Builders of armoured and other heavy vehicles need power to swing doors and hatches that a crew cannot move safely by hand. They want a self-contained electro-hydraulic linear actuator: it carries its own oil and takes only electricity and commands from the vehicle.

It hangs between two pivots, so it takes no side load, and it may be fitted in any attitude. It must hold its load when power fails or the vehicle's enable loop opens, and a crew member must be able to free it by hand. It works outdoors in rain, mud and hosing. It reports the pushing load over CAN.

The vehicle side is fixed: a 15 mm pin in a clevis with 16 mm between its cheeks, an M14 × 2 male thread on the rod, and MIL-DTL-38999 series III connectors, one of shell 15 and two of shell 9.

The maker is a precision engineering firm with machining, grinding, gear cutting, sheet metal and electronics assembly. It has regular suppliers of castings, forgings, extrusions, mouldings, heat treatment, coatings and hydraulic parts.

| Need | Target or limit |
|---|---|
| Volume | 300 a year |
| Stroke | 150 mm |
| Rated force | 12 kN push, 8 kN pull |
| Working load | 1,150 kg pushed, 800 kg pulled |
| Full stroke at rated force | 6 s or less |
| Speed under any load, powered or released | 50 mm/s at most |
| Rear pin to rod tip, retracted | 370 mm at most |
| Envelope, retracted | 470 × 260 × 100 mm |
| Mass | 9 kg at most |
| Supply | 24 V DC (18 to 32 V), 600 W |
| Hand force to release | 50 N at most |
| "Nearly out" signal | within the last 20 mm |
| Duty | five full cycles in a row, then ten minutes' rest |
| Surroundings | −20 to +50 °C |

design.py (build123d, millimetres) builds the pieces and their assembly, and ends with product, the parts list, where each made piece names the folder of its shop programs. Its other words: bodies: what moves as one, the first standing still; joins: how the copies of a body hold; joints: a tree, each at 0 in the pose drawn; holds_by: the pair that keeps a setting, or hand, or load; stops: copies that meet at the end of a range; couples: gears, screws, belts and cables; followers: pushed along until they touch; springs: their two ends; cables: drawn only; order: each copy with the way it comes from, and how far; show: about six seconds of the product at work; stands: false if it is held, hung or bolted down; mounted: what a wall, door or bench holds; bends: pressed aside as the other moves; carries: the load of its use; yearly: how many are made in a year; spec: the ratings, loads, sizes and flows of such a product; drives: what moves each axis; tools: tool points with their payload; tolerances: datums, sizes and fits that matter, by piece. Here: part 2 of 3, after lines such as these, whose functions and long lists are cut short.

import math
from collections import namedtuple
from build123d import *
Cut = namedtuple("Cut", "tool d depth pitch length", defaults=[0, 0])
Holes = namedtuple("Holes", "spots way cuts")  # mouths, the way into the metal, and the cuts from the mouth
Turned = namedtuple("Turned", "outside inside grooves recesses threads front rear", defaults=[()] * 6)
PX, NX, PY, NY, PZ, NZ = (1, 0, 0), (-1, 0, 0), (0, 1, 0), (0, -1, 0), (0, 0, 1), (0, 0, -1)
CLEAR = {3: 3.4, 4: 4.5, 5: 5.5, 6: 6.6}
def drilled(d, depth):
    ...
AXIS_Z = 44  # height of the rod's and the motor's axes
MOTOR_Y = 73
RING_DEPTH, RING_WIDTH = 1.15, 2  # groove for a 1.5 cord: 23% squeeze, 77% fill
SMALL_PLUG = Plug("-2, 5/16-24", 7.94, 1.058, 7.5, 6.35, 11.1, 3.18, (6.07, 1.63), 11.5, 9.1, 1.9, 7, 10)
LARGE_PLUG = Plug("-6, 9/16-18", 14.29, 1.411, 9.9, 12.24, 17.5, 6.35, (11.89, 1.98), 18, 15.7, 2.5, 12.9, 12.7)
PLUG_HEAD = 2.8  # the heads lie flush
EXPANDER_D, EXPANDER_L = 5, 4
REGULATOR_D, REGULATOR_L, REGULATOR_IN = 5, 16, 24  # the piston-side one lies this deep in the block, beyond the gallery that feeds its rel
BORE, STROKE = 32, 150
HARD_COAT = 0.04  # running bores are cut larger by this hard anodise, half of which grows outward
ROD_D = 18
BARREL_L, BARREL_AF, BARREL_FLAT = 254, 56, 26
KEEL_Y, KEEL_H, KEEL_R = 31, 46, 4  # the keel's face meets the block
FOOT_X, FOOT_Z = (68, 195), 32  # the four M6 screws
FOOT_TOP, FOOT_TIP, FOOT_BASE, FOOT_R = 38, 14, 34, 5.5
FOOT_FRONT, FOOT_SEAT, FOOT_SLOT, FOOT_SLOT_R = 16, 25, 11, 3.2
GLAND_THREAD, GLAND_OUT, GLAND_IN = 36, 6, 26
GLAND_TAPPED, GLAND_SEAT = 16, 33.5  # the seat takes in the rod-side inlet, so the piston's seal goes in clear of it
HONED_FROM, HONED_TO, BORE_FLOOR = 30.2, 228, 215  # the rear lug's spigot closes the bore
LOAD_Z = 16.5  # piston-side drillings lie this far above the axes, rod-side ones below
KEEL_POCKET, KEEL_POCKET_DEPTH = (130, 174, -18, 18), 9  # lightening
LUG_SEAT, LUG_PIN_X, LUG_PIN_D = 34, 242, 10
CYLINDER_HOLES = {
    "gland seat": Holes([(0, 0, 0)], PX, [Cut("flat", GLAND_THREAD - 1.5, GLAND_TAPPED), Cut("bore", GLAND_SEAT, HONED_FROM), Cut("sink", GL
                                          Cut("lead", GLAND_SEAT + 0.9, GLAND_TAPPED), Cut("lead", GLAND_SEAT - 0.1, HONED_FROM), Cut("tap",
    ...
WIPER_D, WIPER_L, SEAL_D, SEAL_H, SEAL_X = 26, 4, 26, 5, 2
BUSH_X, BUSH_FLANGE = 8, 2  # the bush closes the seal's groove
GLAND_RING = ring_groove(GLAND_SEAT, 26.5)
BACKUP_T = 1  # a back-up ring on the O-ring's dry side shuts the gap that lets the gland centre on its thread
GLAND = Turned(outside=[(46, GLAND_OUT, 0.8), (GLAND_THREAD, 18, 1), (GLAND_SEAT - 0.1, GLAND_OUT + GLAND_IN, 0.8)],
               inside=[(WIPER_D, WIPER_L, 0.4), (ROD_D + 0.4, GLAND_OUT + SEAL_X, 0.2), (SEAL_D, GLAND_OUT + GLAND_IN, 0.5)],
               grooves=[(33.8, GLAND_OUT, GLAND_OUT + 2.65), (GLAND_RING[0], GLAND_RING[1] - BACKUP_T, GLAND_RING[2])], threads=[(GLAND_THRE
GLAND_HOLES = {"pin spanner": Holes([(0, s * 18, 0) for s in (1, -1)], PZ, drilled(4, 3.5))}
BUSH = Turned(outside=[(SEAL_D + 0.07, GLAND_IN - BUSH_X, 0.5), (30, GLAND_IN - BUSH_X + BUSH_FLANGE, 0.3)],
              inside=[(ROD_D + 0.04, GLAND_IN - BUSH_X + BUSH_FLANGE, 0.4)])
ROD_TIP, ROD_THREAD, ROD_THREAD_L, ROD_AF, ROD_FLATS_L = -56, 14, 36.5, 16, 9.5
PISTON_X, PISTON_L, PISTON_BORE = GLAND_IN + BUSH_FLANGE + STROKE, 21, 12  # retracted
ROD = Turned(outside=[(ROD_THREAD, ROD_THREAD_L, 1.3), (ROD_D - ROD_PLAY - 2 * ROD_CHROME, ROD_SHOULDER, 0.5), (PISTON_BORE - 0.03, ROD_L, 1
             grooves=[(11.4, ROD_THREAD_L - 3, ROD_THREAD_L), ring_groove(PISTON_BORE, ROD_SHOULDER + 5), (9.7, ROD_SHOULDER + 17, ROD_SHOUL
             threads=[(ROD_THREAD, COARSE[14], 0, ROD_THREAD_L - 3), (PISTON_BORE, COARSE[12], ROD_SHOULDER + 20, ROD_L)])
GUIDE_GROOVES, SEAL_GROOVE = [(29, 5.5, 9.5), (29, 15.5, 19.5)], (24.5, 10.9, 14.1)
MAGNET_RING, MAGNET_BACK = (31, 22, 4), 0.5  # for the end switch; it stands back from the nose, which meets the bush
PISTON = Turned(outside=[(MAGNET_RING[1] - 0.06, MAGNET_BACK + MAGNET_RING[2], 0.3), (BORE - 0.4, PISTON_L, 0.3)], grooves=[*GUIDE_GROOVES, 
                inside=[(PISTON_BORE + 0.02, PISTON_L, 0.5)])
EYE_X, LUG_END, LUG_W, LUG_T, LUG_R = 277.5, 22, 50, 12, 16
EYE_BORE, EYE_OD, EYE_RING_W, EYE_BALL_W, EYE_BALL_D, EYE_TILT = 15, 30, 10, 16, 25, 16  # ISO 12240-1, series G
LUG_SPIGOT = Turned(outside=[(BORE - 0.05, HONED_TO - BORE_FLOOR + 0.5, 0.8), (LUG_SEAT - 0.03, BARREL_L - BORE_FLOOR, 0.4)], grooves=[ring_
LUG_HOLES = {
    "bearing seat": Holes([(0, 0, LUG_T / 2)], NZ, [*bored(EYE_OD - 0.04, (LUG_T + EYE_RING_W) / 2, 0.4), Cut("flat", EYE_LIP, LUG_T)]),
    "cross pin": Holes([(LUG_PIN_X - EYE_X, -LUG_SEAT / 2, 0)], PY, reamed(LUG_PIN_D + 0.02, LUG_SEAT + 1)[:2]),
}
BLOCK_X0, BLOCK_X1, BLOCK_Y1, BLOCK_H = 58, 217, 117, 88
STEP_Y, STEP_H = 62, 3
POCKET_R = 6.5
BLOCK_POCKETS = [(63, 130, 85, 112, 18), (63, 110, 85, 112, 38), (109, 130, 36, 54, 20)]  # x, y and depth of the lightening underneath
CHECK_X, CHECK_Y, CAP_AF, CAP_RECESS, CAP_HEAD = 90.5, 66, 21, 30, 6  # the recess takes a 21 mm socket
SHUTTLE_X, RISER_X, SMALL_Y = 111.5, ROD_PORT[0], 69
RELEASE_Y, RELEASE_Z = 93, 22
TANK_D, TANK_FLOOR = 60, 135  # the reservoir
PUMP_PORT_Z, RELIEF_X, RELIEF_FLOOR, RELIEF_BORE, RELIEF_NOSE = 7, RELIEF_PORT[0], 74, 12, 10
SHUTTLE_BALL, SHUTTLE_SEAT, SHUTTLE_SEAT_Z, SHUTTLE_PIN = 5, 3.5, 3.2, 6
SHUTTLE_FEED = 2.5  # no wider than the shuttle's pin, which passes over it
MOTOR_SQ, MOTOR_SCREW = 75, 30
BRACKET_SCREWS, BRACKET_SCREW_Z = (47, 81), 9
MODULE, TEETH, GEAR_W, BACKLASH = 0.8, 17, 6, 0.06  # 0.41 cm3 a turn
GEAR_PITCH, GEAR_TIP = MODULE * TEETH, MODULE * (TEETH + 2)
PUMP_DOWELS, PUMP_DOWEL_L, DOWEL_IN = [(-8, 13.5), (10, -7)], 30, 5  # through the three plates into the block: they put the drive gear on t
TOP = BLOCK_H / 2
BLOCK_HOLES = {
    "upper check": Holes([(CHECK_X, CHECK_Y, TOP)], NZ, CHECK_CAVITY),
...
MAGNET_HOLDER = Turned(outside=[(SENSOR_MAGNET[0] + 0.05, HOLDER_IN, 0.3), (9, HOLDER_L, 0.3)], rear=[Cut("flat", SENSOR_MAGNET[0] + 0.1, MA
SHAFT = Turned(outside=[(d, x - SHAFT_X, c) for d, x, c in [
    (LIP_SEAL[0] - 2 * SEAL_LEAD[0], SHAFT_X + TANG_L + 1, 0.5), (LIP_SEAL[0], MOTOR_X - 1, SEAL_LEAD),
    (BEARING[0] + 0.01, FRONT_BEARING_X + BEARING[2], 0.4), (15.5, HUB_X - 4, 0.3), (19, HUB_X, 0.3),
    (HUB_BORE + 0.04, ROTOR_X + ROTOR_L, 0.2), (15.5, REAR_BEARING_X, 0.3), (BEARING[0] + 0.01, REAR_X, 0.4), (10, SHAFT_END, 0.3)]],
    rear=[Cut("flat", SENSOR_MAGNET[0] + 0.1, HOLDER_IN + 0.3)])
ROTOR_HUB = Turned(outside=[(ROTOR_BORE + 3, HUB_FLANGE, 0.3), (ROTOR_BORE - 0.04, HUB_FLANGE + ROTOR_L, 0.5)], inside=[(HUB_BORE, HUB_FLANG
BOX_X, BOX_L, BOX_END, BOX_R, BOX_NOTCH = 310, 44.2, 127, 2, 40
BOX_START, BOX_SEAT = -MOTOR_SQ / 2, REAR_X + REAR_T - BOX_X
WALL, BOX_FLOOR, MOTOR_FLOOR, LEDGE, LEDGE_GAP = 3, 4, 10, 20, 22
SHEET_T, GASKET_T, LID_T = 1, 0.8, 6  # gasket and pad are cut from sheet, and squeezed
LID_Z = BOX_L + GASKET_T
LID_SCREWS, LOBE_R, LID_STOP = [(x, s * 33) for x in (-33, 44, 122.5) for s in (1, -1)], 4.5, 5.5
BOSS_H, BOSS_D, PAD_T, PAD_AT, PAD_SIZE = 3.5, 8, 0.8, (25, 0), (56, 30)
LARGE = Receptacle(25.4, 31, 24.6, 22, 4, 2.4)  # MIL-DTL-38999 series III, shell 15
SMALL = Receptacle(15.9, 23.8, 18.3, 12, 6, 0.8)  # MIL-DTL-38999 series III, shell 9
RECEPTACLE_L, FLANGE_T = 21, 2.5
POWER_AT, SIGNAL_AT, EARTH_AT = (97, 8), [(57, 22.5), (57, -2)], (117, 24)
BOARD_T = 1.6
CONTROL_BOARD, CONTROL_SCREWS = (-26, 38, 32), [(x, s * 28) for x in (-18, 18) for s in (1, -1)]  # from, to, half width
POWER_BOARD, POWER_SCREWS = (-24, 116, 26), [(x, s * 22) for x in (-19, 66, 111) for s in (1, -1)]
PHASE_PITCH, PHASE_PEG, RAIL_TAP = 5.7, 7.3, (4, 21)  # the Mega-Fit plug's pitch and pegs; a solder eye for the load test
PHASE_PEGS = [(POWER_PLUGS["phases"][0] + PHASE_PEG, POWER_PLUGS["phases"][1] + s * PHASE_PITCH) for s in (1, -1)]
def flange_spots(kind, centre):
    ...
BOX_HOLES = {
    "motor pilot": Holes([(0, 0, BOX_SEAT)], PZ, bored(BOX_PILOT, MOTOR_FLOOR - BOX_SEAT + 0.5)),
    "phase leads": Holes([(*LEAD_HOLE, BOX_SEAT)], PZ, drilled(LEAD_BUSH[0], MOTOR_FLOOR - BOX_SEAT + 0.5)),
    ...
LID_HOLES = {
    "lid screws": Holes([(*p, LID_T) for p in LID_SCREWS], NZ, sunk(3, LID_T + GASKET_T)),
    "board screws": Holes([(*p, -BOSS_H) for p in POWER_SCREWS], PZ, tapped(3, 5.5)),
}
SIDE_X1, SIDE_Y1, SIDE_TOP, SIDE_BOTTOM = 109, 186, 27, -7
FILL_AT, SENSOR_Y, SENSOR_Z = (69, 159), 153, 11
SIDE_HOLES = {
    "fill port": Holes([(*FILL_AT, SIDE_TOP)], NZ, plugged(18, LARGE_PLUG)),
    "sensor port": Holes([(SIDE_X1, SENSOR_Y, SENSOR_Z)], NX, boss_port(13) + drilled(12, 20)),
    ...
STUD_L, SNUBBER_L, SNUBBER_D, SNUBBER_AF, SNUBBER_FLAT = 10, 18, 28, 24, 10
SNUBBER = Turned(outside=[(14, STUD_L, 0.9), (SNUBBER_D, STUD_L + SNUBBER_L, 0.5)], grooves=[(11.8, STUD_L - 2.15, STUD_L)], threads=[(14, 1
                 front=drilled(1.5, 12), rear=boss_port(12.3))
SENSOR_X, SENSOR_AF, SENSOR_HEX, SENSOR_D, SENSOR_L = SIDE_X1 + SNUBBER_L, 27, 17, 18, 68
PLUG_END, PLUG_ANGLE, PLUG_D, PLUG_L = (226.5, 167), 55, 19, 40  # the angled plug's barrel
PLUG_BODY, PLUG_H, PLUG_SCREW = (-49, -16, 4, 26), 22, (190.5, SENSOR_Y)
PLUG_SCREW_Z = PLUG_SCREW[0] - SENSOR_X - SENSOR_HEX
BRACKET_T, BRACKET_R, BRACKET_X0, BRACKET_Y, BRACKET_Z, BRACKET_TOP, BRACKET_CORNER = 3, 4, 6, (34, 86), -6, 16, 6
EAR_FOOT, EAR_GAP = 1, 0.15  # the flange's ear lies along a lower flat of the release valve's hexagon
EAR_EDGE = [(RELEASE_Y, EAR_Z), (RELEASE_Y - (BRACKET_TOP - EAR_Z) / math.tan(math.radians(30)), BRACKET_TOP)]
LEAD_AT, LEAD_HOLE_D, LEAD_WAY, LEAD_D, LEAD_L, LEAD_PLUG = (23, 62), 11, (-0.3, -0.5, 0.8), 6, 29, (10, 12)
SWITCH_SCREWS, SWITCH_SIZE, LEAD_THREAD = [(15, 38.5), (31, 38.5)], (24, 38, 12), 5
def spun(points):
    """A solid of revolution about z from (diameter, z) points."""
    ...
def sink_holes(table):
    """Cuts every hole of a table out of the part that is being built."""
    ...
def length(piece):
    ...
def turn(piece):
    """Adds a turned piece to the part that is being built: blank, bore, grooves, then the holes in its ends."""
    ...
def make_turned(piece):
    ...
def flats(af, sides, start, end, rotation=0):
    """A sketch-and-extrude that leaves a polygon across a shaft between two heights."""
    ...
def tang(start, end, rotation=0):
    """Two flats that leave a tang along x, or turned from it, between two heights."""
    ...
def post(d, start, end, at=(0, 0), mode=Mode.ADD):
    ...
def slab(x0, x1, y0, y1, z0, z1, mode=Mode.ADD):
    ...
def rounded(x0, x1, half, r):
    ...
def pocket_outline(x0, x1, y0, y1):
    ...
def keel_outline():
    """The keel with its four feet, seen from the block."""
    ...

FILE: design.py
def make_cylinder_body():
    half, flat = BARREL_AF / 2, BARREL_FLAT / 2
    with BuildPart() as body:
        with BuildSketch(Plane.YZ):  # the barrel, chamfered on the side away from the block
            Polygon((flat, half), (-flat, half), (-half, flat), (-half, -flat), (-flat, -half), (flat, -half), align=None)
        extrude(amount=BARREL_L)
        extrude(Plane.XZ.offset(-KEEL_Y) * keel_outline(), amount=KEEL_Y - flat, dir=NY)
        ends = body.edges().filter_by(Axis.Z).group_by(Axis.Y)[-1].sort_by(Axis.X)
        fillet([ends[0], ends[-1]], KEEL_R)
        for side in (1, -1):
            with BuildSketch(Plane.XY.offset(side * half)):  # the feet stand back from the barrel's flats
                Polygon((0, 0), (BARREL_L, 0), (BARREL_L, FOOT_FRONT), (0, FOOT_FRONT), align=None)
            extrude(amount=side * (FOOT_TOP - half), mode=Mode.SUBTRACT)
            with BuildSketch(Plane.XY.offset(side * FOOT_Z)):  # open pockets for the screws' heads
                with Locations([(x, FOOT_SEAT - 10) for x in FOOT_X]):
                    RectangleRounded(FOOT_SLOT + 0.2, 20, FOOT_SLOT_R)
            extrude(amount=side * (FOOT_TOP - FOOT_Z), mode=Mode.SUBTRACT)
        extrude(Plane.XZ.offset(-KEEL_Y) * pocket_outline(*KEEL_POCKET), amount=KEEL_POCKET_DEPTH, dir=NY, mode=Mode.SUBTRACT)
        sink_holes(CYLINDER_HOLES)
        add(Plane.YZ * spun([(0, 0), (BORE + HARD_COAT, 0), (BORE + HARD_COAT, BARREL_L), (0, BARREL_L)]), mode=Mode.SUBTRACT)
    return body.part


def make_gland():
    with BuildPart() as gland:
        turn(GLAND)
        sink_holes(GLAND_HOLES)
    return gland.part


def make_gland_bush():
    return make_turned(BUSH)


def make_rod():
    with BuildPart() as rod:
        turn(ROD)
        flats(ROD_AF, 6, ROD_THREAD_L, ROD_THREAD_L + ROD_FLATS_L)
    return rod.part


def make_piston():
    return make_turned(PISTON)


def lug_outline():
    with BuildSketch() as outline:
        with Locations((BARREL_L - EYE_X, 0)):
            Rectangle(EYE_X - BARREL_L + LUG_END, LUG_W, align=(Align.MIN, Align.CENTER))
        fillet(outline.vertices().group_by(Axis.X)[-1], LUG_R)
    return outline.sketch


def make_rear_lug():
    (pilot, step, lead), (seat, end, edge) = LUG_SPIGOT.outside
    groove, start, stop = LUG_SPIGOT.grooves[0]
    with BuildPart() as lug:
        extrude(lug_outline(), amount=LUG_T / 2, both=True)
        add(Plane.YZ.offset(BORE_FLOOR - EYE_X) * spun([(0, 0), (pilot - 2 * lead, 0), (pilot, lead), (pilot, start), (groove, start), (groove, stop), (pilot, stop),
                                                        (pilot, step), (seat - 2 * edge, step), (seat, step + edge), (seat, end), (0, end)]))
        sink_holes(LUG_HOLES)
    return lug.part


# ================================================================ block and valves
def make_main_block():
    with BuildPart() as block:
        slab(BLOCK_X0, BLOCK_X1, KEEL_Y, BLOCK_Y1, -TOP, TOP)
        for z in (TOP - STEP_H, -TOP):
            slab(BLOCK_X0, BLOCK_X1, KEEL_Y, STEP_Y, z, z + STEP_H, Mode.SUBTRACT)
        for *corners, depth in BLOCK_POCKETS:
            extrude(Pos(0, 0, -TOP) * pocket_outline(*corners), amount=depth, mode=Mode.SUBTRACT)
        sink_holes(BLOCK_HOLES)
    return block.part


def make_check_cap():
    with BuildPart() as cap:
        turn(CHECK_CAP)
        flats(CAP_AF, 6, CAP_NECK, CAP_NECK + CAP_HEAD)
        sink_holes(CAP_HOLES)
    return cap.part


def make_check_seat():
    with BuildPart() as seat:
        turn(CHECK_SEAT)
        slab(-5, 5, -SEAT_SLOT / 2, SEAT_SLOT / 2, 0, SEAT_SLOT_DEPTH, Mode.SUBTRACT)  # oil passes while the pilot piston stands on the seat
    return seat.part


def make_pilot_piston():
    return make_turned(PILOT)


def make_shuttle_stop():
    return make_turned(SHUTTLE_STOP)


def make_relief_body():
    with BuildPart() as body:
        turn(RELIEF_BODY)
        sink_holes(RELIEF_HOLES)
    return body.part


def make_relief_guide():
    return make_turned(RELIEF_GUIDE)


def make_spring(spring):
    with BuildPart() as coil:
        post(spring.outer, 0, spring.fitted)
        post(spring.outer - 2 * spring.wire, 0, spring.fitted, mode=Mode.SUBTRACT)
    return coil.part


def make_check_spring():
    return make_spring(CHECK_SPRING)


def make_relief_spring():
    return make_spring(RELIEF_SPRING)


def make_reservoir_spring():
    return make_spring(TANK_SPRING)


def make_release_body():
    with BuildPart() as body:
        turn(RELEASE_BODY)
        flats(RELEASE_AF, 6, 0, RELEASE_HEX, rotation=30)
        sink_holes(RELEASE_HOLES)
    return body.part


def make_release_spool():
    with BuildPart() as spool:
        turn(SPOOL)
        for z in SPOOL_CAMS:
            slab(-SPOOL_D, SPOOL_D, CAM_FLAT, SPOOL_D, z - CAM_W, z + CAM_W, Mode.SUBTRACT)
        slab(-SPOOL_D, SPOOL_D, STEM_FLAT, SPOOL_D, 0, STEM_FLAT_L, Mode.SUBTRACT)
    return spool.part


def make_release_spring():
    """The band's gap lies at -y, and its hole at +y."""
    with BuildPart() as band:
        with BuildSketch(Plane.XZ.rotated((0, 0, 90 - BAND_ARC / 2))):
            with Locations((BAND_R + BAND_T / 2, 0)):
                Rectangle(BAND_T, BAND_W)
        revolve(axis=Axis.Z, revolution_arc=BAND_ARC)
        with BuildSketch(Plane.XZ):
            Circle(BAND_HOLE / 2)
        extrude(amount=2 * BAND_R, dir=PY, mode=Mode.SUBTRACT)
    return band.part


def lever_outline():
    with BuildSketch() as outline:
        Circle(LEVER_HUB / 2)
        Polygon(*LEVER_ARM[::-1], align=None)
        face = outline.face()
        hollow = [v for v in outline.vertices() if sum(face.is_inside(Vector(v) + Vector(0.3, 0).rotate(Axis.Z, a)) for a in range(5, 360, 10)) > 18]
        fillet(hollow, LEVER_R)
    return outline.sketch


def stop_slot():
    with BuildSketch() as slot:
        with BuildLine(mode=Mode.PRIVATE) as path:
            CenterArc((0, 0), STOP_R, *STOP_SWEEP)
        SlotArc(path.wire(), STOP_SLOT)
    return slot.sketch


def stem_hole():
    with BuildSketch() as hole:
        Circle(STEM_D / 2)
        with Locations((0, STEM_FLAT + 0.03)):
            Rectangle(STEM_D, STEM_D, align=(Align.CENTER, Align.MIN), mode=Mode.SUBTRACT)
    return hole.sketch


def make_release_lever():
    with BuildPart() as lever:
        extrude(lever_outline(), amount=LEVER_T, dir=PZ)
        extrude(Pos(0, 0, LEVER_T) * stop_slot(), amount=STOP_DEPTH, dir=NZ, mode=Mode.SUBTRACT)
        sink_holes(LEVER_HOLES)
        extrude(stem_hole(), amount=LEVER_T, dir=PZ, mode=Mode.SUBTRACT)
    return lever.part


# ================================================================ pump and reservoir
def make_pump_base():
    with BuildPart() as base:
        post(PUMP_D, 0, BASE_T, (PUMP_CENTRE, 0))
        slab(-PUMP_D, PUMP_D, -DRAIN_W / 2, DRAIN_W / 2, 0, DRAIN_H, Mode.SUBTRACT)
        with BuildSketch(Plane.XY.offset(BASE_T)):
            for port_end, mesh_end in MESH_PATHS:
                SlotCenterPoint((Vector(port_end) + Vector(mesh_end)) / 2, mesh_end, MESH_GROOVE)
        extrude(amount=-MESH_DEPTH, mode=Mode.SUBTRACT)
        sink_holes(BASE_HOLES)
    return base.part


def make_pump_ring():
    with BuildPart() as ring:
        post(PUMP_D, 0, GEAR_W, (PUMP_CENTRE, 0))
        sink_holes(RING_HOLES)
    return ring.part


def make_pump_cover():
    with BuildPart() as cover:
        post(PUMP_D, 0, COVER_T, (PUMP_CENTRE, 0))
        sink_holes(COVER_HOLES)
    return cover.part


def tooth_gap():
    """The gap between two 20 degree involute teeth, about the x axis."""
    pitch, pressure = GEAR_PITCH / 2, math.radians(20)
    base, root, rim = pitch * math.cos(pressure), pitch - 1.25 * MODULE, GEAR_TIP / 2 + 0.4
    involute = lambda a: math.tan(a) - a
    half = lambda r: (math.pi * MODULE / 2 + BACKLASH) / GEAR_PITCH - involute(pressure) + involute(math.acos(min(base / r, 1)))
    point = lambda r, side: (r * math.cos(half(r)), side * r * math.sin(half(r)))
    radii = [base + (rim - base) * (k / 5) ** 1.5 for k in range(6)]
    with BuildSketch() as gap:
        with BuildLine():
            for side in (1, -1):
                Spline([point(r, side) for r in radii])
            Polyline(point(base, 1), point(root, 1), point(root, -1), point(base, -1))
            Line(point(rim, 1), point(rim, -1))
        make_face()
    return gap.sketch


def cut_teeth():
    gaps = [Pos(0, 0, GEAR_FACES[0]) * Rot(0, 0, (k + 0.5) * 360 / TEETH) * tooth_gap().face() for k in range(TEETH)]
    extrude(gaps, amount=GEAR_FACES[1] - GEAR_FACES[0], dir=PZ, mode=Mode.SUBTRACT)


def make_drive_gear():
    with BuildPart() as gear:
        turn(DRIVE_GEAR)
        cut_teeth()
        tang(length(DRIVE_GEAR) - TANG_L, length(DRIVE_GEAR))
    return gear.part


def make_idler_gear():
    with BuildPart() as gear:
        turn(IDLER_GEAR)
        cut_teeth()
    return gear.part


def make_coupling():
    flank = [(TANG_T / 2 + SLOT_LEAD, 0), (TANG_T / 2, SLOT_LEAD), (TANG_T / 2, COUPLING_SLOT)]
    with BuildPart() as sleeve:
        turn(COUPLING)
        for end in (Plane.YZ, Plane((0, 0, COUPLING_L), x_dir=PX, z_dir=PY)):
            with BuildSketch(end):
                Polygon(*flank, *[(-u, v) for u, v in flank[::-1]], align=None)
            extrude(amount=COUPLING_L, both=True, mode=Mode.SUBTRACT)
    return sleeve.part


def make_reservoir_piston():
    return make_turned(FLOAT)


def make_shield_tube():
    with BuildPart() as tube:
        turn(SHIELD_TUBE)
        slab(-WEEP_W / 2, WEEP_W / 2, -TUBE_HEAD, TUBE_HEAD, TUBE_L - WEEP_H, TUBE_L, Mode.SUBTRACT)
    return tube.part


def flange_outline():
    return rounded(-MOTOR_SQ / 2, MOTOR_SQ / 2, MOTOR_SQ / 2, PLATE_R)


def make_adapter():
    with BuildPart() as adapter:
        extrude(flange_outline(), amount=ADAPTER_T)
        post(TANK_D - 0.04, -ADAPTER_SPIGOT, 0)
        chamfer(adapter.edges().group_by(Axis.Z)[0], 0.5)
        sink_holes(ADAPTER_HOLES)
        with BuildSketch(Plane.XY.offset(BOSS_Z)):
            Circle(SPRING_POCKET / 2)
            Circle(SPRING_BOSS / 2, mode=Mode.SUBTRACT)
        extrude(amount=SPRING_SEAT - BOSS_Z, mode=Mode.SUBTRACT)
    return adapter.part


# ================================================================ motor
def make_front_shield():
    with BuildPart() as shield:
        extrude(flange_outline(), amount=FRONT_T)
        post(MOTOR_PILOT - 0.04, -PILOT_H, 0)
        post(HOUSING_BORE - 0.04, FRONT_T, FRONT_T + SHIELD_SPIGOT)
        rims = shield.edges().group_by(Axis.Z)
        chamfer(rims[0] + rims[-1], 0.4)
        sink_holes(FRONT_HOLES)
    return shield.part


def housing_outline():
    with BuildSketch() as outline:
        Rectangle(MOTOR_SQ, 2 * CORNER_AT)
        Rectangle(2 * CORNER_AT, MOTOR_SQ)
        corners = outline.vertices().group_by(lambda v: round(math.hypot(v.X, v.Y)))
        fillet(corners[0], CORNER_R)
        fillet([v for v in outline.vertices() if math.hypot(v.X, v.Y) > 43], 1.5)
    return outline.sketch


def make_motor_housing():
    with BuildPart() as housing:
        extrude(housing_outline(), amount=HOUSING_L)
        sink_holes(HOUSING_HOLES)
    return housing.part


def make_rear_shield():
    with BuildPart() as shield:
        extrude(flange_outline(), amount=REAR_T)
        post(STATOR_D, -SHIELD_SPIGOT, 0)
        post(BOX_PILOT - 0.04, REAR_T, REAR_T + BOX_PILOT_H)
        rims = shield.edges().group_by(Axis.Z)
        chamfer(rims[0] + rims[-1], 0.4)
        post(REAR_HUB, -REAR_HUB_L, -SHIELD_SPIGOT)
        sink_holes(REAR_HOLES)
    return shield.part


def keyway():
    return Plane((KEY_FLOOR, 0, KEY_X - SHAFT_X), x_dir=PZ, z_dir=PX) * SlotOverall(KEY_L + 0.2, KEY_W, mode=Mode.PRIVATE)


def make_motor_shaft():
    slot = keyway()
    with BuildPart() as shaft:
        turn(SHAFT)
        tang(0, TANG_L, rotation=90)
        extrude(slot, amount=KEY_W, dir=PX, mode=Mode.SUBTRACT)
    return shaft.part


def make_rotor_hub():
    with BuildPart() as hub:
        turn(ROTOR_HUB)
        slab(0, KEY_TOP, -KEY_W / 2 - 0.015, KEY_W / 2 + 0.015, 0, length(ROTOR_HUB), Mode.SUBTRACT)
    return hub.part


def make_magnet_holder():
    return make_turned(MAGNET_HOLDER)


# ================================================================ electronics box
def box_outline():
    return rounded(BOX_START, BOX_END, MOTOR_SQ / 2, BOX_R)


def box_room():
    """The inside of box and gasket, with a lobe at each lid screw."""
    half = MOTOR_SQ / 2 - WALL
    with BuildSketch() as room:
        add(rounded(BOX_START + WALL, BOX_END - WALL, half, 0.5))
        with Locations(LID_SCREWS):
            Circle(LOBE_R, mode=Mode.SUBTRACT)
    with BuildSketch() as eased:
        add(offset(offset(room.sketch, -POCKET_R, mode=Mode.PRIVATE), POCKET_R, mode=Mode.PRIVATE))
    return eased.sketch


def box_wells():
    """The two deeper levels: under the control board, and behind the connectors."""
    with BuildSketch() as behind:
        add(box_room())
        with Locations((BOX_NOTCH + WALL, 0)):
            Rectangle(200, 100, align=(Align.MAX, Align.CENTER), mode=Mode.SUBTRACT)
    deep = offset(offset(behind.sketch, 0.1 - POCKET_R, mode=Mode.PRIVATE), POCKET_R - 0.1, mode=Mode.PRIVATE)
    return rounded(BOX_START + WALL + 1, BOX_NOTCH + 20, LEDGE_GAP, POCKET_R), deep


def make_box():
    under, behind = box_wells()
    room = box_room()
    with BuildPart() as box:
        extrude(box_outline(), amount=BOX_L)
        slab(BOX_START, BOX_NOTCH, -MOTOR_SQ / 2, MOTOR_SQ / 2, 0, BOX_SEAT, Mode.SUBTRACT)  # the motor's rear shield lies in this step
        for level, floor in ((room, LEDGE), (under, MOTOR_FLOOR), (behind, BOX_FLOOR)):
            extrude(Pos(0, 0, floor) * level, amount=BOX_L - floor, dir=PZ, mode=Mode.SUBTRACT)
        sink_holes(BOX_HOLES)
    return box.part

def make_lid():
    with BuildPart() as lid:
        extrude(box_outline(), amount=LID_T)
        for spot in POWER_SCREWS:
            post(BOSS_D, -BOSS_H, 0, spot)
        for spot in LID_SCREWS:  # the screws clamp these onto the box, and so set the gasket's squeeze
            post(LID_STOP, -GASKET_T, 0, spot)
        extrude(Pos(*PAD_AT) * pad_outline(), amount=BOSS_H - PAD_T, dir=NZ)  # the pedestal takes the bridge's heat
        sink_holes(LID_HOLES)
    return lid.part


def gasket_outline():
    outline, room = box_outline(), box_room()
    with BuildSketch() as gasket:
        add(outline)
        add(room, mode=Mode.SUBTRACT)
        with Locations(LID_SCREWS):
            Circle(LID_STOP / 2 + 0.15, mode=Mode.SUBTRACT)
    return gasket.sketch


def make_lid_gasket():
    with BuildPart() as gasket:
        extrude(gasket_outline(), amount=SHEET_T, dir=PZ)
    return gasket.part


def pad_outline():
    return rounded(-PAD_SIZE[0] / 2, PAD_SIZE[0] / 2, PAD_SIZE[1] / 2, 2)


def make_thermal_pad():
    with BuildPart() as pad:
        extrude(pad_outline(), amount=SHEET_T)
    return pad.part


def make_board(size, holes):
    with BuildPart() as board:
        extrude(rounded(*size, 2), amount=BOARD_T)
        for d, spots in holes.items():
            for spot in spots:
                post(d, 0, BOARD_T, spot, Mode.SUBTRACT)
    return board.part


def make_control_board():
    return make_board(CONTROL_BOARD, {3.2: CONTROL_SCREWS})


def make_power_board():
    return make_board(POWER_BOARD, {3.2: POWER_SCREWS, 3: PHASE_PEGS, 2.3: [RAIL_TAP]})


# ================================================================ side block and bracket
def make_side_block():
    with BuildPart() as block:
        slab(BLOCK_X0, SIDE_X1, BLOCK_Y1, SIDE_Y1, SIDE_BOTTOM, SIDE_TOP)
        sink_holes(SIDE_HOLES)
    return block.part


def make_snubber():
    with BuildPart() as snubber:
        turn(SNUBBER)
        for side in (1, -1):  # spanner flats
            with Locations((side * SNUBBER_AF, 0, STUD_L + SNUBBER_L / 2)):
                Box(SNUBBER_AF, SNUBBER_D, SNUBBER_FLAT, mode=Mode.SUBTRACT)
    return snubber.part


def make_front_bracket():
    (y0, y1), inner = BRACKET_Y, BLOCK_X0 - BRACKET_T
    with BuildPart() as bracket:
        with BuildSketch(Plane.XZ.offset(-y1)) as section:
            Polygon((BRACKET_X0, BRACKET_Z - BRACKET_T), (BLOCK_X0, BRACKET_Z - BRACKET_T), (BLOCK_X0, BRACKET_TOP), (inner, BRACKET_TOP), (inner, BRACKET_Z), (BRACKET_X0, BRACKET_Z), align=None)
            fillet(section.vertices().sort_by_distance((inner, BRACKET_Z))[0], BRACKET_R)
            fillet(section.vertices().sort_by_distance((BLOCK_X0, BRACKET_Z - BRACKET_T))[0], BRACKET_R + BRACKET_T)
        extrude(amount=y1 - y0)
        fillet(bracket.edges().filter_by(Axis.Z).group_by(Axis.X)[0], BRACKET_CORNER)
        slab(inner, BLOCK_X0, y1, RELEASE_Y, EAR_FOOT, BRACKET_TOP)
        with BuildSketch(Plane.YZ.offset(inner)):
            Polygon((RELEASE_Y, BRACKET_TOP), *EAR_EDGE[::-1], align=None)
            with Locations([(y, BRACKET_SCREW_Z) for y in BRACKET_SCREWS]):
                Circle(CLEAR[5] / 2)
        extrude(amount=BRACKET_T, dir=PX, mode=Mode.SUBTRACT)
        for d, spot in [(LEAD_HOLE_D, LEAD_AT), *((CLEAR[3], p) for p in SWITCH_SCREWS)]:
            post(d, BRACKET_Z - BRACKET_T, BRACKET_Z, spot, Mode.SUBTRACT)
    return bracket.part


# ================================================================ bought parts
def make_ring(outer, inner, h):
    with BuildPart() as ring:
        post(outer, 0, h)
        post(inner, 0, h, mode=Mode.SUBTRACT)
    return ring.part


def hex_socket(af, top, depth):
    with BuildSketch(Plane.XY.offset(top)) as key:
        RegularPolygon(af / 2, 6, major_radius=False)
    extrude(key.sketch, amount=-depth, mode=Mode.SUBTRACT)


def make_screw(kind, d, l):
    """ISO 4762 cap, ISO 7380 button, ISO 10642 countersunk and ISO 4026 set screws."""
    shank = [(0, -l), (0.76 * d, -l), (d, 0.12 * d - l)]
    head = {3: 5.5, 4: 7, 5: 8.5, 6: 10}.get(d)
    top, key, crown = {
        "cap": lambda: (d, {3: 2.5, 4: 3, 5: 4, 6: 5}[d], [(d, 0), (head, 0), (head, 0.9 * d), (head - 0.2 * d, d)]),
        "button": lambda: (0.55 * d, {3: 2, 4: 2.5}[d], [(d, 0), (1.9 * d, 0), (1.9 * d, 0.08 * d), (1.6 * d, 0.3 * d), (0.95 * d, 0.55 * d)]),
        "sunk": lambda: (0, {3: 2, 4: 2.5}[d], [(d, -0.62 * d), (2.24 * d, 0)]),
        "set": lambda: (0, d / 2, [(d, 0)])}[kind]()
    with BuildPart() as screw:
        add(spun([*shank, *crown, (0, top)]))
        hex_socket(key, top, 0.42 * d)
    return screw.part


def make_dowel(d, l):
    return make_turned(Turned(outside=[(d, l, 0.1 * d)]))


def make_key():
    with BuildPart() as key:
        with BuildSketch():
            SlotOverall(KEY_L, KEY_W - 0.01)
        extrude(amount=KEY_W)
    return key.part


def make_ball(d):
    with BuildPart() as ball:
        Sphere(d / 2)
    return ball.part


def make_o_ring(bore, cord):
    with BuildPart() as ring:
        Torus((bore + cord) / 2, cord / 2)
    return ring.part


def make_port_plug(size):
    d, neck = size.thread, -size.seat_l - 1
    with BuildPart() as plug:
        add(spun([(0, -size.shank), (d - 1.2, -size.shank), (d, 0.6 - size.shank), (d, neck), (size.neck, neck + (d - size.neck) / 2), (size.neck, 0),
                  (size.head, 0), (size.head, PLUG_HEAD - 0.4), (size.head - 0.6, PLUG_HEAD - 0.1), (0, PLUG_HEAD - 0.1)]))
        hex_socket(size.key, PLUG_HEAD, 4.5)
    return plug.part


def make_plug_seal(size):
    return up(-size.seat_l / 2) * make_o_ring(*size.ring)


def make_regulator():
    return make_turned(Turned(outside=[(REGULATOR_D, REGULATOR_L, 0.3)], inside=[(2.5, REGULATOR_L, 0.3)]))  # its spool is left out


def make_reservoir_relief():
    with BuildPart() as valve:
        add(make_port_plug(SMALL_PLUG))
        post(3, -SMALL_PLUG.shank, -3, mode=Mode.SUBTRACT)  # its ball and spring are left out
    return valve.part


def make_pump_bush():
    d, outer, l = PUMP_BUSH
    with BuildPart() as bush:
        turn(Turned(outside=[(outer, l, (0.2, 0.6))], inside=[(d, l, 0.2)]))
        slab(-0.1, 0.1, -outer, 0, 0, l, Mode.SUBTRACT)  # the joint
    return bush.part


def make_circlip():
    outer, width, lug, gap = CIRCLIP_GROOVE[0] / 2, 2.5, 4.2, 5.1
    with BuildPart() as clip:
        with BuildSketch():
            Circle(outer)
            with Locations((0, -0.2 * width)):
                Circle(outer - 0.8 * width, mode=Mode.SUBTRACT)
            with PolarLocations(outer - lug / 2 - 0.1, 2, 243, 54, endpoint=True):
                Circle(lug / 2)
                Circle(1, mode=Mode.SUBTRACT)
            Rectangle(gap, 2 * outer, align=(Align.CENTER, Align.MAX), mode=Mode.SUBTRACT)
        extrude(amount=1)
    return clip.part


def make_detent_body():
    """The nose lies on z = 0."""
    with BuildPart() as body:
        turn(Turned(outside=[(DETENT_D, DETENT_L, 0.2)], front=[Cut("flat", DETENT_BALL - 0.1, 0.2)]))
        post(DETENT_BALL + 0.1, 0.2, DETENT_L - 1, mode=Mode.SUBTRACT)
    return body.part


def make_lock_nut():
    with BuildPart() as nut:
        add(spun([(12, 0), (18, 0), (20.8, 1.1), (20.8, 9.7), (18, 10.8), (16.9, 10.8), (14.4, 14.4), (12, 14.4)]))
        flats(18, 6, 0, 10.8)
    return nut.part


def make_rod_seal():
    with BuildPart() as seal:  # a U-cup with its lips toward the pressure
        add(spun([(ROD_D + 0.5, 0), (SEAL_D - 0.5, 0), (SEAL_D - 0.3, 2), (SEAL_D + 0.9, 4.1), (SEAL_D - 1, SEAL_H), (23.6, SEAL_H), (22, 2.8), (20.4, SEAL_H), (ROD_D + 1, SEAL_H), (ROD_D - 0.9, 4.1), (ROD_D + 0.3, 2)]))
    return seal.part


def make_guide_ring():
    d, start, stop = GUIDE_GROOVES[0]
    with BuildPart() as ring:
        add(make_ring(BORE - 0.04, d, stop - start - 0.1))
        slab(0, BORE, -1, 1, 0, stop - start, Mode.SUBTRACT)
    return ring.part


def make_backup_ring():
    with BuildPart() as ring:
        add(make_ring(GLAND_SEAT, GLAND_RING[0], BACKUP_T))
        with Locations((GLAND_SEAT / 2, 0, BACKUP_T / 2)):  # the scarf cut, by which it opens to pass the gland's land
            Box(5, 5, 0.05, rotation=(30, 0, 0), mode=Mode.SUBTRACT)
    return ring.part


def make_wiper():
    with BuildPart() as wiper:
        add(spun([(WIPER_D + 0.2, WIPER_L), (WIPER_D + 0.2, 0), (22, 0), (ROD_D + 1, -1.5), (ROD_D - 0.3, -1.5), (ROD_D + 1, 1.5), (ROD_D + 1, WIPER_L)]))
    return wiper.part


def make_lip_seal():
    d, outer, w = LIP_SEAL
    with BuildPart() as seal:  # the open side faces the oil at +z
        add(spun([(outer - 0.8, 0), (outer + 0.2, 0.7), (outer + 0.2, w), (outer - 3, w), (outer - 3, 2), (d + 4, 2), (d + 5, 6.2), (d + 3, 6.6), (d - 0.2, 5), (d + 3, 2), (d + 3, 0)]))
    return seal.part


def make_wave_washer():
    wave = (WAVE_H - 0.3) / 2
    rim = lambda r: Edge.make_spline([(r * math.cos(a), r * math.sin(a), wave + wave * math.cos(3 * a)) for a in map(math.radians, range(0, 360, 10))], periodic=True)
    with BuildPart() as washer:
        extrude(Face.make_surface_from_curves(rim(11.5), rim(13.8)), amount=0.3, dir=PZ)
    return washer.part


def make_eye_ring():
    with BuildPart() as ring:
        Cylinder(EYE_OD / 2, EYE_RING_W)
        Sphere(EYE_BALL_D / 2 + 0.03, mode=Mode.SUBTRACT)
    return ring.part


def make_eye_ball():
    with BuildPart() as ball:
        Sphere(EYE_BALL_D / 2)
        Cylinder(EYE_OD / 2, EYE_BALL_W, mode=Mode.INTERSECT)
        Hole(EYE_BORE / 2)
    return ball.part


def make_stator():
    with BuildPart() as stack:
        add(make_ring(STATOR_D, STATOR_BORE, STATOR_L))
        with Locations((0, 0, STATOR_L / 2)):
            with PolarLocations(STATOR_BORE / 2, 12):
                Box(2.4, 1.5, STATOR_L, mode=Mode.SUBTRACT)  # slot mouths between the teeth
    return stack.part


def make_windings():
    outer, inner = STATOR_D - 4.4, STATOR_BORE + 2.6
    with BuildPart() as coils:
        for face, way in ((0, -1), (STATOR_L, 1)):
            add(spun([(d, face + way * z) for d, z in ((inner, 0), (outer, 0), (outer, 3.2), (outer - 2.6, END_TURNS), (inner + 2.6, END_TURNS), (inner, 3.2))]))
            with Locations((0, 0, face + way * END_TURNS)):
                with PolarLocations((outer + inner) / 4, 12):
                    Box(8, 0.9, 1.5 * END_TURNS, mode=Mode.SUBTRACT)  # between the coils
    return coils.part


def make_rotor():
    with BuildPart() as rotor:
        add(make_ring(STATOR_BORE - 2 * AIR_GAP, ROTOR_BORE, ROTOR_L))
        with Locations((0, 0, ROTOR_L / 2)):
            with PolarLocations(STATOR_BORE / 2 - AIR_GAP, 10):
                Box(4.8, 0.5, ROTOR_L, mode=Mode.SUBTRACT)  # between the magnets
    return rotor.part


def make_receptacle(kind):
    """The flange lies on z = 0 and the threaded shell points to +z."""
    crests = [p for k in range(5) for p in ((kind.shell - 1.6, 9.5 + 2.2 * k), (kind.shell, 10.4 + 2.2 * k), (kind.shell, 10.8 + 2.2 * k))]
    with BuildPart() as shell:
        extrude(rounded(-kind.flange / 2, kind.flange / 2, kind.flange / 2, 2.5), amount=FLANGE_T)
        add(spun([(0, -8), (kind.tail, -8), (kind.tail, 0), (kind.shell - 1.6, 0), *crests, (kind.shell - 1.6, RECEPTACLE_L), (kind.shell - 4.5, RECEPTACLE_L), (kind.shell - 4.5, 9), (0, 9)]))
        with Locations((0, 0, 12)):
            with PolarLocations(kind.tail / 4.2, kind.pins):
                Cylinder(kind.pin_d / 2, 6)
        for x, y, _ in flange_spots(kind, (0, 0)):
            post(3.3, 0, FLANGE_T, (x, y), Mode.SUBTRACT)
    return shell.part


def make_cable_gland():
    with BuildPart() as gland:
        add(spun([(4.2, -6), (12, -6), (12, 0), (16.1, 0), (16.1, 4.6), (11.6, 4.6), (11.6, 5.6), (16.1, 5.6), (16.1, 12), (13.4, 12), (13, 16), (9, 19), (4.2, 19)]))
        flats(14, 6, 0, 12)
    return gland.part


def make_lead_bush():
    outer, inner, l = LEAD_BUSH
    with BuildPart() as bush:
        add(spun([(inner, -l), (outer - 0.8, -l), (outer + 0.1, 1 - l), (outer + 0.1, 0), (outer + 2, 0), (outer + 2, 1), (inner + 1, 1), (inner, 0.5)]))
    return bush.part


def make_breather():
    with BuildPart() as breather:
        add(spun([(2.5, -5), (5, -5), (5, 0), (9.2, 0), (9.2, 3), (6.5, 3), (6, 4), (2.5, 4)]))
        flats(8, 6, 0, 3)
    return breather.part


def make_cable_clip():
    """A P-clip: the cable runs along y, the screw is at +x."""
    with BuildPart() as clip:
        with BuildSketch(Plane.XZ):
            with Locations((0, CLIP_R)):
                Circle(CLIP_R)
            Rectangle(CLIP_REACH + 5, 2.4, align=Align.MIN)
            with Locations((0, CLIP_R)):
                Circle(SLEEVE_D / 2 - 0.1, mode=Mode.SUBTRACT)
        extrude(amount=5, both=True)
        post(4.4, 0, 2.4, (CLIP_REACH, 0), Mode.SUBTRACT)
    return clip.part


def make_cable_sleeve():
    """A quarter turn about z from -y to +x, with a straight end that goes through the clip."""
    with BuildPart() as sleeve:
        with BuildSketch(Plane.YZ) as wall:
            with Locations((-SLEEVE_R, 0)):
                Circle(SLEEVE_D / 2)
                Circle(2.2, mode=Mode.SUBTRACT)
        revolve(axis=Axis.Z, revolution_arc=90)
        extrude(wall.sketch, amount=SLEEVE_X - CLIP_X + 5, dir=NX)
    return sleeve.part


def make_sensor_hexagon():
    with BuildPart() as body:
        add(spun([(3, 0), (3, -STUD_L), (12.4, -STUD_L), (14, 0.8 - STUD_L), (14, 0), (SENSOR_AF, 0), (31.2, 1.2), (31.2, SENSOR_HEX - 1.2), (SENSOR_AF, SENSOR_HEX), (0, SENSOR_HEX), (0, 0)]))
        flats(SENSOR_AF, 6, 0, SENSOR_HEX)
    return body.part


def make_sensor_case():
    with BuildPart() as case:
        turn(Turned(outside=[(SENSOR_D, SENSOR_L - SENSOR_HEX, 0.3)]))
        sink_holes({"plug screw": Holes([(0, SENSOR_D / 2, PLUG_SCREW_Z)], NY, drilled(3, 7))})
    return case.part


def make_sensor_plug():
    """Built from the barrel's far end, with x along the barrel."""
    u0, u1, n0, n1 = PLUG_BODY
    frame = Location((*PLUG_END, 0), PLUG_ANGLE).inverse()
    with BuildPart() as plug:
        slab(u0, u1, n0, n1, -PLUG_H / 2, PLUG_H / 2)
        fillet(plug.edges().filter_by(Axis.Z), 2)
        add(Plane.YZ * spun([(0, -PLUG_L), (PLUG_D - 4, -PLUG_L), (PLUG_D, 2 - PLUG_L), (PLUG_D, -1), (PLUG_D - 2, 0), (0, 0)]))
        add(frame * Pos(SENSOR_X, SENSOR_Y) * Rot(0, 90, 0) * spun([(0, 0), (SENSOR_D + 0.1, 0), (SENSOR_D + 0.1, SENSOR_L), (0, SENSOR_L)]), mode=Mode.SUBTRACT)
        post(3.2, 0, PLUG_H / 2, tuple((frame * Pos(*PLUG_SCREW)).position)[:2], Mode.SUBTRACT)
    return plug.part


def make_plug_screw():
    with BuildPart() as head:
        add(spun([(0, -7), (3, -7), (3, 0), (10, 0), (10, 0.6), (6, 0.6), (6, 1.6), (5, 2.2), (0, 2.2)]))
        slab(-3, 3, -0.4, 0.4, 1.2, 2.2, Mode.SUBTRACT)
    return head.part


def make_end_switch():
    """The top face lies on z = 0, and the lead's boss stands on the origin."""
    w, l, h = SWITCH_SIZE
    near = BRACKET_Y[0] - 1 - LEAD_AT[1]
    with BuildPart() as switch:
        slab(-w / 2, w / 2, near, near + l, -h, 0)
        fillet(switch.edges().filter_by(Axis.Z), 2)
        post(LEAD_HOLE_D - 0.6, 0, BRACKET_T)
        post(LEAD_THREAD, BRACKET_T - 7, BRACKET_T, mode=Mode.SUBTRACT)
        for x, y in SWITCH_SCREWS:
            post(3, -7, 0, (x - LEAD_AT[0], y - LEAD_AT[1]), Mode.SUBTRACT)
    return switch.part


def make_switch_lead():
    with BuildPart() as lead:
        add(Plane((0, 0, 0), z_dir=LEAD_WAY) * spun([(0, -4), (LEAD_D + 1.5, -4), (LEAD_D + 1.5, 4), (LEAD_D, 10), (LEAD_D, LEAD_L), (0, LEAD_L)]))
        split(bisect_by=Plane.XY)
        post(LEAD_THREAD, -5, 0)
    return lead.part


def make_switch_plug():
    d, l = LEAD_PLUG
    with BuildPart() as plug:
        add(spun([(0, 0), (d - 2, 0), (d, 1), (d, l - 0.5), (d - 1, l), (d - 3.5, l), (d - 3.5, l - 5), (0, l - 5)]))
    return plug.part


def make_bearing_rings():
    d, outer, w = BEARING
    return make_ring(17.1, d, w), make_ring(outer, 17.7, w)


# ================================================================ assembly
def level(x, y, z=0, way=PX, x_dir=None):
    """A place at a height above the axes, whose z points along way; along x, its own x is the product's y."""
    return Location(Plane((x, y, AXIS_Z + z), x_dir=x_dir or (PY if way[0] else PX), z_dir=way))


def up(z):
    return Pos(0, 0, z)


def mouths(frame, table, *names, depth=0):
    """Places for what goes into holes: z points out of each mouth, from a depth below it."""
    return [frame * Location(Plane(Vector(spot) + Vector(table[name].way) * depth, z_dir=-Vector(table[name].way))) for name in names for spot in table[name].spots]


def in_groove(groove):
    return up((groove[1] + groove[2]) / 2)


def on_motor(x):
    return level(x, MOTOR_Y)


BODY = Pos(0, 0, AXIS_Z)
RING_SEAT = RING_DEPTH - 0.75  # a face ring lies on its recess's floor
AT_GLAND, AT_ROD, AT_PISTON, AT_EYE = level(-GLAND_OUT, 0), level(ROD_TIP, 0), level(PISTON_X, 0), Pos(EYE_X, 0, AXIS_Z)
CHECKS = [level(CHECK_X, CHECK_Y, 0, way) for way in (PZ, NZ)]
SHUTTLES = [level(SHUTTLE_X, SMALL_Y, 0, way) for way in (PZ, NZ)]
AT_PILOT = CHECKS[0] * up(-length(PILOT) / 2 - PILOT_REST)
RELIEFS = [level(RELIEF_X, RELIEF_FLOOR, s * LOAD_Z, PY) for s in (1, -1)]
AT_RELEASE, AT_SPOOL, AT_LEVER = (level(x, RELEASE_Y, RELEASE_Z) for x in (RELEASE_X, SPOOL_X, LEVER_X))
AT_STEM, AT_DETENT = level(SPOOL_X, RELEASE_Y, RELEASE_Z, NX), level(DETENT_X, RELEASE_Y, RELEASE_Z - STOP_R)
AT_PUMP, AT_FLOAT, AT_ADAPTER, AT_FRONT, AT_HOUSING, AT_REAR, AT_BOX = map(on_motor, (TANK_FLOOR, FLOAT_X, BLOCK_X1, MOTOR_X, HOUSING_X, REAR_X, BOX_X))
AT_COVER, AT_LID = AT_PUMP * up(BASE_T + GEAR_W), AT_BOX * up(LID_Z)
AT_CONTROL, AT_POWER = AT_BOX * up(LEDGE), AT_LID * up(-BOSS_H) * Rot(180, 0, 0)
AT_SENSOR = level(SENSOR_X, SENSOR_Y, SENSOR_Z)
AT_CLIP = level(CLIP_X, MOTOR_Y + MOTOR_SQ / 2, CLIP_Z, PY, NZ)
AT_LEAD = BODY * Pos(*LEAD_AT, BRACKET_Z)
SMALL_PLUGS = (mouths(BODY, BLOCK_HOLES, "upper shuttle", "lower shuttle", "rod-side riser", "piston-side gallery, front", "piston-side gallery, rear", "load line", depth=PLUG_HEAD)
               + mouths(BODY, CYLINDER_HOLES, "rod-side gallery", depth=PLUG_HEAD))
AT_SPILL = mouths(BODY, BLOCK_HOLES, "reservoir relief", depth=PLUG_HEAD)[0]
LARGE_PLUGS = mouths(BODY, BLOCK_HOLES, "relief cavities", depth=PLUG_HEAD) + mouths(BODY, SIDE_HOLES, "fill port", depth=PLUG_HEAD)

if __name__ == "__main__":
    inner_ring, outer_ring = make_bearing_rings()
    port_ring, ring_12, ring_16, ring_18, ring_32 = (make_o_ring(bore, 1.5) for bore in (5.5, 9.5, 13.5, 15.5, 29.5))
    small_plug, large_plug, expander = make_port_plug(SMALL_PLUG), make_port_plug(LARGE_PLUG), make_dowel(EXPANDER_D, EXPANDER_L)
    guide_ring, regulator, pump_bush, release_spring = make_guide_ring(), make_regulator(), make_pump_bush(), make_release_spring()
    check_seat, check_cap, check_spring, check_ball = make_check_seat(), make_check_cap(), make_check_spring(), make_ball(CHECK_BALL)
    relief_body, relief_guide, relief_spring, small_ball = make_relief_body(), make_relief_guide(), make_relief_spring(), make_ball(RELIEF_BALL)
    shuttle_stop, signal_receptacle = make_shuttle_stop(), make_receptacle(SMALL)
    m3x6, m3x8, m3x12, m4x8 = make_screw("button", 3, 6), make_screw("button", 3, 8), make_screw("sunk", 3, 12), make_screw("button", 4, 8)
    m4x16, m4x25, m4x35, m6x16 = make_screw("sunk", 4, 16), make_screw("cap", 4, 25), make_screw("cap", 4, 35), make_screw("cap", 6, 16)
    m5x10, m5x14, m5x30, m5x70 = (make_screw("cap", 5, l) for l in (10, 14, 30, 70))

    assembly = Compound(children=[
        BODY * make_main_block(),  # Main block-1
        BODY * make_cylinder_body(),  # Cylinder body-1
        AT_EYE * make_rear_lug(),  # Rear lug-1
        level(BORE_FLOOR, 0) * in_groove(LUG_SPIGOT.grooves[0]) * ring_32,  # Lug O-ring-1
        AT_EYE * make_eye_ring(),  # Eye ring-1
        AT_EYE * make_eye_ball(),  # Eye ball-1
        level(LUG_PIN_X, 0.5 - BARREL_AF / 2, 0, PY) * make_dowel(LUG_PIN_D, 55),  # Lug pin-1
        AT_GLAND * make_gland(),  # Gland-1
        AT_GLAND * make_wiper(),  # Wiper-1
        level(SEAL_X, 0) * make_rod_seal(),  # Rod seal-1
        level(BUSH_X, 0) * make_gland_bush(),  # Gland bush-1
        AT_GLAND * in_groove(GLAND_RING) * make_o_ring(31, 1.5),  # Gland O-ring-1
        AT_GLAND * up(GLAND_RING[1] - BACKUP_T) * make_backup_ring(),  # Gland back-up ring-1
        AT_ROD * make_rod(),  # Rod-1
        AT_ROD * in_groove(ROD.grooves[1]) * ring_12,  # Rod O-ring-1
        AT_PISTON * make_piston(),  # Piston-1
        AT_PISTON * up(MAGNET_BACK) * make_ring(*MAGNET_RING),  # Piston magnet-1
        *[AT_PISTON * up(start + 0.05) * guide_ring for _, start, _ in GUIDE_GROOVES],  # Guide ring
        AT_PISTON * up(SEAL_GROOVE[1] + 0.1) * make_ring(BORE + 0.6, SEAL_GROOVE[0], 3),  # Piston seal-1
        AT_PISTON * up(PISTON_L) * make_lock_nut(),  # Piston nut-1
        *[place * m6x16 for place in mouths(BODY, CYLINDER_HOLES, "foot screws", depth=BARREL_AF / 2 + FOOT_SEAT)],  # Foot screw
        *[place * make_dowel(4, 10) for place in mouths(BODY, BLOCK_HOLES, "dowels", depth=5)],  # Foot dowel
        *[place * port_ring for place in mouths(BODY, BLOCK_HOLES, "piston-side port", "rod-side port", "piston-side link", "relief port", "sensor ports", depth=RING_SEAT)],  # Port O-ring
        mouths(BODY, BLOCK_HOLES, "piston-side link", depth=REGULATOR_IN)[0] * regulator,  # Piston-side regulator-1
        mouths(BODY, BLOCK_HOLES, "rod-side port", depth=REGULATOR_L)[0] * regulator,  # Rod-side regulator-1
        AT_SPILL * make_reservoir_relief(),  # Reservoir relief-1
        AT_SPILL * make_plug_seal(SMALL_PLUG),  # Reservoir relief seal-1
        *[place * small_plug for place in SMALL_PLUGS],  # Small plug
        *[place * make_plug_seal(SMALL_PLUG) for place in SMALL_PLUGS],  # Small plug seal
        *[place * large_plug for place in LARGE_PLUGS],  # Large plug
        *[place * make_plug_seal(LARGE_PLUG) for place in LARGE_PLUGS],  # Large plug seal
        mouths(BODY, CYLINDER_HOLES, "rod-side inlet", depth=EXPANDER_L)[0] * expander,  # Expander plug-1

        AT_PILOT * make_pilot_piston(),  # Pilot piston-1
        *[place * up(SEAT_Z) * check_seat for place in CHECKS],  # Check seat
        *[place * up(SEAT_Z) * in_groove(CHECK_SEAT.grooves[0]) * make_o_ring(12.5, 1.5) for place in CHECKS],  # Seat O-ring
        *[place * up(CHECK_BALL_Z) * check_ball for place in CHECKS],  # Check ball
        *[place * up(CHECK_SPRING_Z) * check_spring for place in CHECKS],  # Check spring
        *[place * up(CAP_Z) * check_cap for place in CHECKS],  # Check cap
        *[place * up(CAP_Z) * in_groove(CHECK_CAP.grooves[0]) * ring_16 for place in CHECKS],  # Cap O-ring
        *[place * up(SHUTTLE_BALL_Z + lift) * make_ball(SHUTTLE_BALL) for place, lift in zip(SHUTTLES, (0, SHUTTLE_TRAVEL))],  # Shuttle ball
        SHUTTLES[1] * up(SHUTTLE_BALL_Z + SHUTTLE_TRAVEL - SHUTTLE_BALL / 2 - SHUTTLE_PIN) * make_dowel(SHUTTLE_FEED, SHUTTLE_PIN),  # Shuttle pin-1
        *[place * up(SHUTTLE_STOP_Z) * shuttle_stop for place in SHUTTLES],  # Shuttle stop
        *[place * relief_body for place in RELIEFS],  # Relief body
        *[place * in_groove(RELIEF_BODY.grooves[0]) * make_o_ring(7.5, 1.5) for place in RELIEFS],  # Relief O-ring
        *[place * up(RELIEF_BALL_Z) * small_ball for place in RELIEFS],  # Relief ball
        *[place * up(RELIEF_GUIDE_Z) * relief_guide for place in RELIEFS],  # Relief guide
        *[place * up(RELIEF_GUIDE_Z + GUIDE_T) * relief_spring for place in RELIEFS],  # Relief spring
        *[place * up(RELIEF_L - RELIEF_SUNK) * make_screw("set", RELIEF_SCREW, RELIEF_SCREW) for place in RELIEFS],  # Relief screw
        AT_RELEASE * make_release_body(),  # Release body-1
        AT_RELEASE * in_groove(RELEASE_BODY.grooves[0]) * make_o_ring(16.5, 1.5),  # Outer release O-ring-1
        AT_RELEASE * in_groove(RELEASE_BODY.grooves[1]) * ring_18,  # Middle release O-ring-1
        AT_RELEASE * in_groove(RELEASE_BODY.grooves[2]) * make_o_ring(14.5, 1.5),  # Inner release O-ring-1
        *[AT_RELEASE * Pos(0, RELEASE_BALL_R, z) * small_ball for z in RELEASE_BALLS],  # Release ball
        *[AT_RELEASE * Pos(0, BAND_OFF, z) * release_spring for z in RELEASE_BALLS],  # Release spring
        AT_RELEASE * Pos(0, STOP_R, STOP_IN - STOP_L) * make_dowel(STOP_D, STOP_L),  # Stop pin-1
        AT_RELEASE * Pos(0, -STOP_R, -DETENT_OUT) * make_detent_body(),  # Detent body-1
        AT_DETENT * make_ball(DETENT_BALL),  # Detent ball-1
        AT_SPOOL * make_release_spool(),  # Release spool-1
        AT_SPOOL * in_groove(SPOOL.grooves[0]) * make_o_ring(4.5, 1),  # Spool O-ring-1
        AT_LEVER * up(LEVER_T + 0.05) * make_ring(12, 6.4, 0.5),  # Lever washer-1
        AT_LEVER * make_release_lever(),  # Release lever-1

        AT_STEM * make_ring(*STEM_WASHER),  # Stem washer-1
        AT_STEM * up(STEM_WASHER[2]) * m3x6,  # Lever screw-1

        AT_PUMP * make_pump_base(),  # Pump base-1
        AT_PUMP * up(BASE_T) * make_pump_ring(),  # Pump ring-1
        AT_COVER * make_pump_cover(),  # Pump cover-1
        AT_PUMP * Pos(GEAR_AXES[0], 0, JOURNAL_START) * make_drive_gear(),  # Drive gear-1
        AT_PUMP * Pos(GEAR_AXES[1], 0, JOURNAL_START) * make_idler_gear(),  # Idler gear-1
        *[AT_PUMP * Pos(x, 0, z) * Rot(0, 0, turned) * pump_bush for z in BUSH_LEVELS for x, turned in zip(GEAR_AXES, (-90, 90))],  # Pump bush
        *[AT_PUMP * Pos(*spot, -DOWEL_IN) * make_dowel(3, PUMP_DOWEL_L) for spot in PUMP_DOWELS],  # Pump dowel
        *[place * make_o_ring(*PUMP_RING) for place in mouths(AT_PUMP, BASE_HOLES, "ports", depth=0.25 * PUMP_RING[1])],  # Pump O-ring
        *[place * m4x25 for place in mouths(AT_COVER, COVER_HOLES, "stack screws")],  # Stack screw
        *[place * m4x35 for place in mouths(AT_COVER, COVER_HOLES, "mounting screws")],  # Pump screw
        on_motor(COUPLING_X) * make_coupling(),  # Coupling-1
        AT_FLOAT * make_reservoir_piston(),  # Reservoir piston-1
        AT_FLOAT * in_groove(FLOAT.grooves[0]) * make_o_ring(56.5, 2),  # Outer reservoir O-ring-1
        AT_FLOAT * in_groove(FLOAT.recesses[0]) * make_o_ring(19.5, 2),  # Inner reservoir O-ring-1
        AT_FLOAT * up(FLOAT_WEB) * make_reservoir_spring(),  # Reservoir spring-1
        on_motor(TUBE_X) * make_shield_tube(),  # Shield tube-1
        level(TUBE_X + TUBE_L - LIP_SEAT + LIP_SEAL[2], MOTOR_Y, 0, NX) * make_lip_seal(),  # Shaft seal-1
        on_motor(TUBE_X + TUBE_L - CIRCLIP_EDGE - 1) * make_circlip(),  # Seal circlip-1
        AT_ADAPTER * make_adapter(),  # Adapter-1
        mouths(AT_ADAPTER, ADAPTER_HOLES, "breather")[0] * make_breather(),  # Breather-1

        AT_FRONT * make_front_shield(),  # Front shield-1
        AT_HOUSING * make_motor_housing(),  # Motor housing-1
        AT_REAR * make_rear_shield(),  # Rear shield-1
        *[place * m4x16 for place in mouths(AT_FRONT, FRONT_HOLES, "tie screws") + mouths(AT_REAR, REAR_HOLES, "tie screws")],  # Tie screw
        AT_HOUSING * up(STATOR_Z) * make_stator(),  # Stator-1
        AT_HOUSING * up(STATOR_Z) * make_windings(),  # Windings-1
        on_motor(ROTOR_X) * make_rotor(),  # Rotor-1
        on_motor(HUB_X) * make_rotor_hub(),  # Rotor hub-1
        on_motor(SHAFT_X) * make_motor_shaft(),  # Motor shaft-1
        *[on_motor(x) * inner_ring for x in (FRONT_BEARING_X, REAR_BEARING_X)],  # Bearing inner ring
        *[on_motor(x) * outer_ring for x in (FRONT_BEARING_X, REAR_BEARING_X)],  # Bearing outer ring
        on_motor(FRONT_BEARING_X - WAVE_H) * make_wave_washer(),  # Bearing spring-1
        level(KEY_X, MOTOR_Y + KEY_FLOOR, 0, PY) * make_key(),  # Rotor key-1
        on_motor(SHAFT_END - HOLDER_IN) * make_magnet_holder(),  # Magnet holder-1
        on_motor(SHAFT_END - HOLDER_IN + HOLDER_L - MAGNET_IN) * make_dowel(*SENSOR_MAGNET),  # Sensor magnet-1
        *[place * m5x30 for place in mouths(AT_FRONT, {"heads": corner_holes(FRONT_T, NZ, [])}, "heads")],  # Flange screw
        *[place * m5x14 for place in mouths(AT_REAR, {"heads": corner_holes(0, PZ, [])}, "heads")],  # Box screw

        AT_BOX * make_box(),  # Box-1
        AT_BOX * Pos(*LEAD_HOLE, MOTOR_FLOOR) * make_lead_bush(),  # Lead bush-1
        AT_BOX * up(BOX_L) * make_lid_gasket(),  # Lid gasket-1
        AT_LID * make_lid(),  # Lid-1
        *[place * m3x12 for place in mouths(AT_LID, LID_HOLES, "lid screws")],  # Lid screw
        AT_CONTROL * make_control_board(),  # Control board-1
        AT_POWER * make_power_board(),  # Power board-1
        AT_LID * Pos(*PAD_AT, -BOSS_H) * make_thermal_pad(),  # Thermal pad-1
        *[place * m3x6 for place in mouths(AT_BOX, BOX_HOLES, "board screws", depth=-BOARD_T) + mouths(AT_LID, LID_HOLES, "board screws", depth=-BOARD_T)],  # Board screw
        AT_BOX * Pos(*POWER_AT, RING_SEAT) * make_o_ring(LARGE.tail + 0.5, 1.5),  # Power O-ring-1
        *[AT_BOX * Pos(*spot, RING_SEAT) * make_o_ring(SMALL.tail + 0.5, 1.5) for spot in SIGNAL_AT],  # Signal O-ring
        AT_BOX * Pos(*POWER_AT) * Rot(180, 0, 0) * make_receptacle(LARGE),  # Power receptacle-1
        *[AT_BOX * Pos(*spot) * Rot(180, 0, 0) * signal_receptacle for spot in SIGNAL_AT],  # Signal receptacle
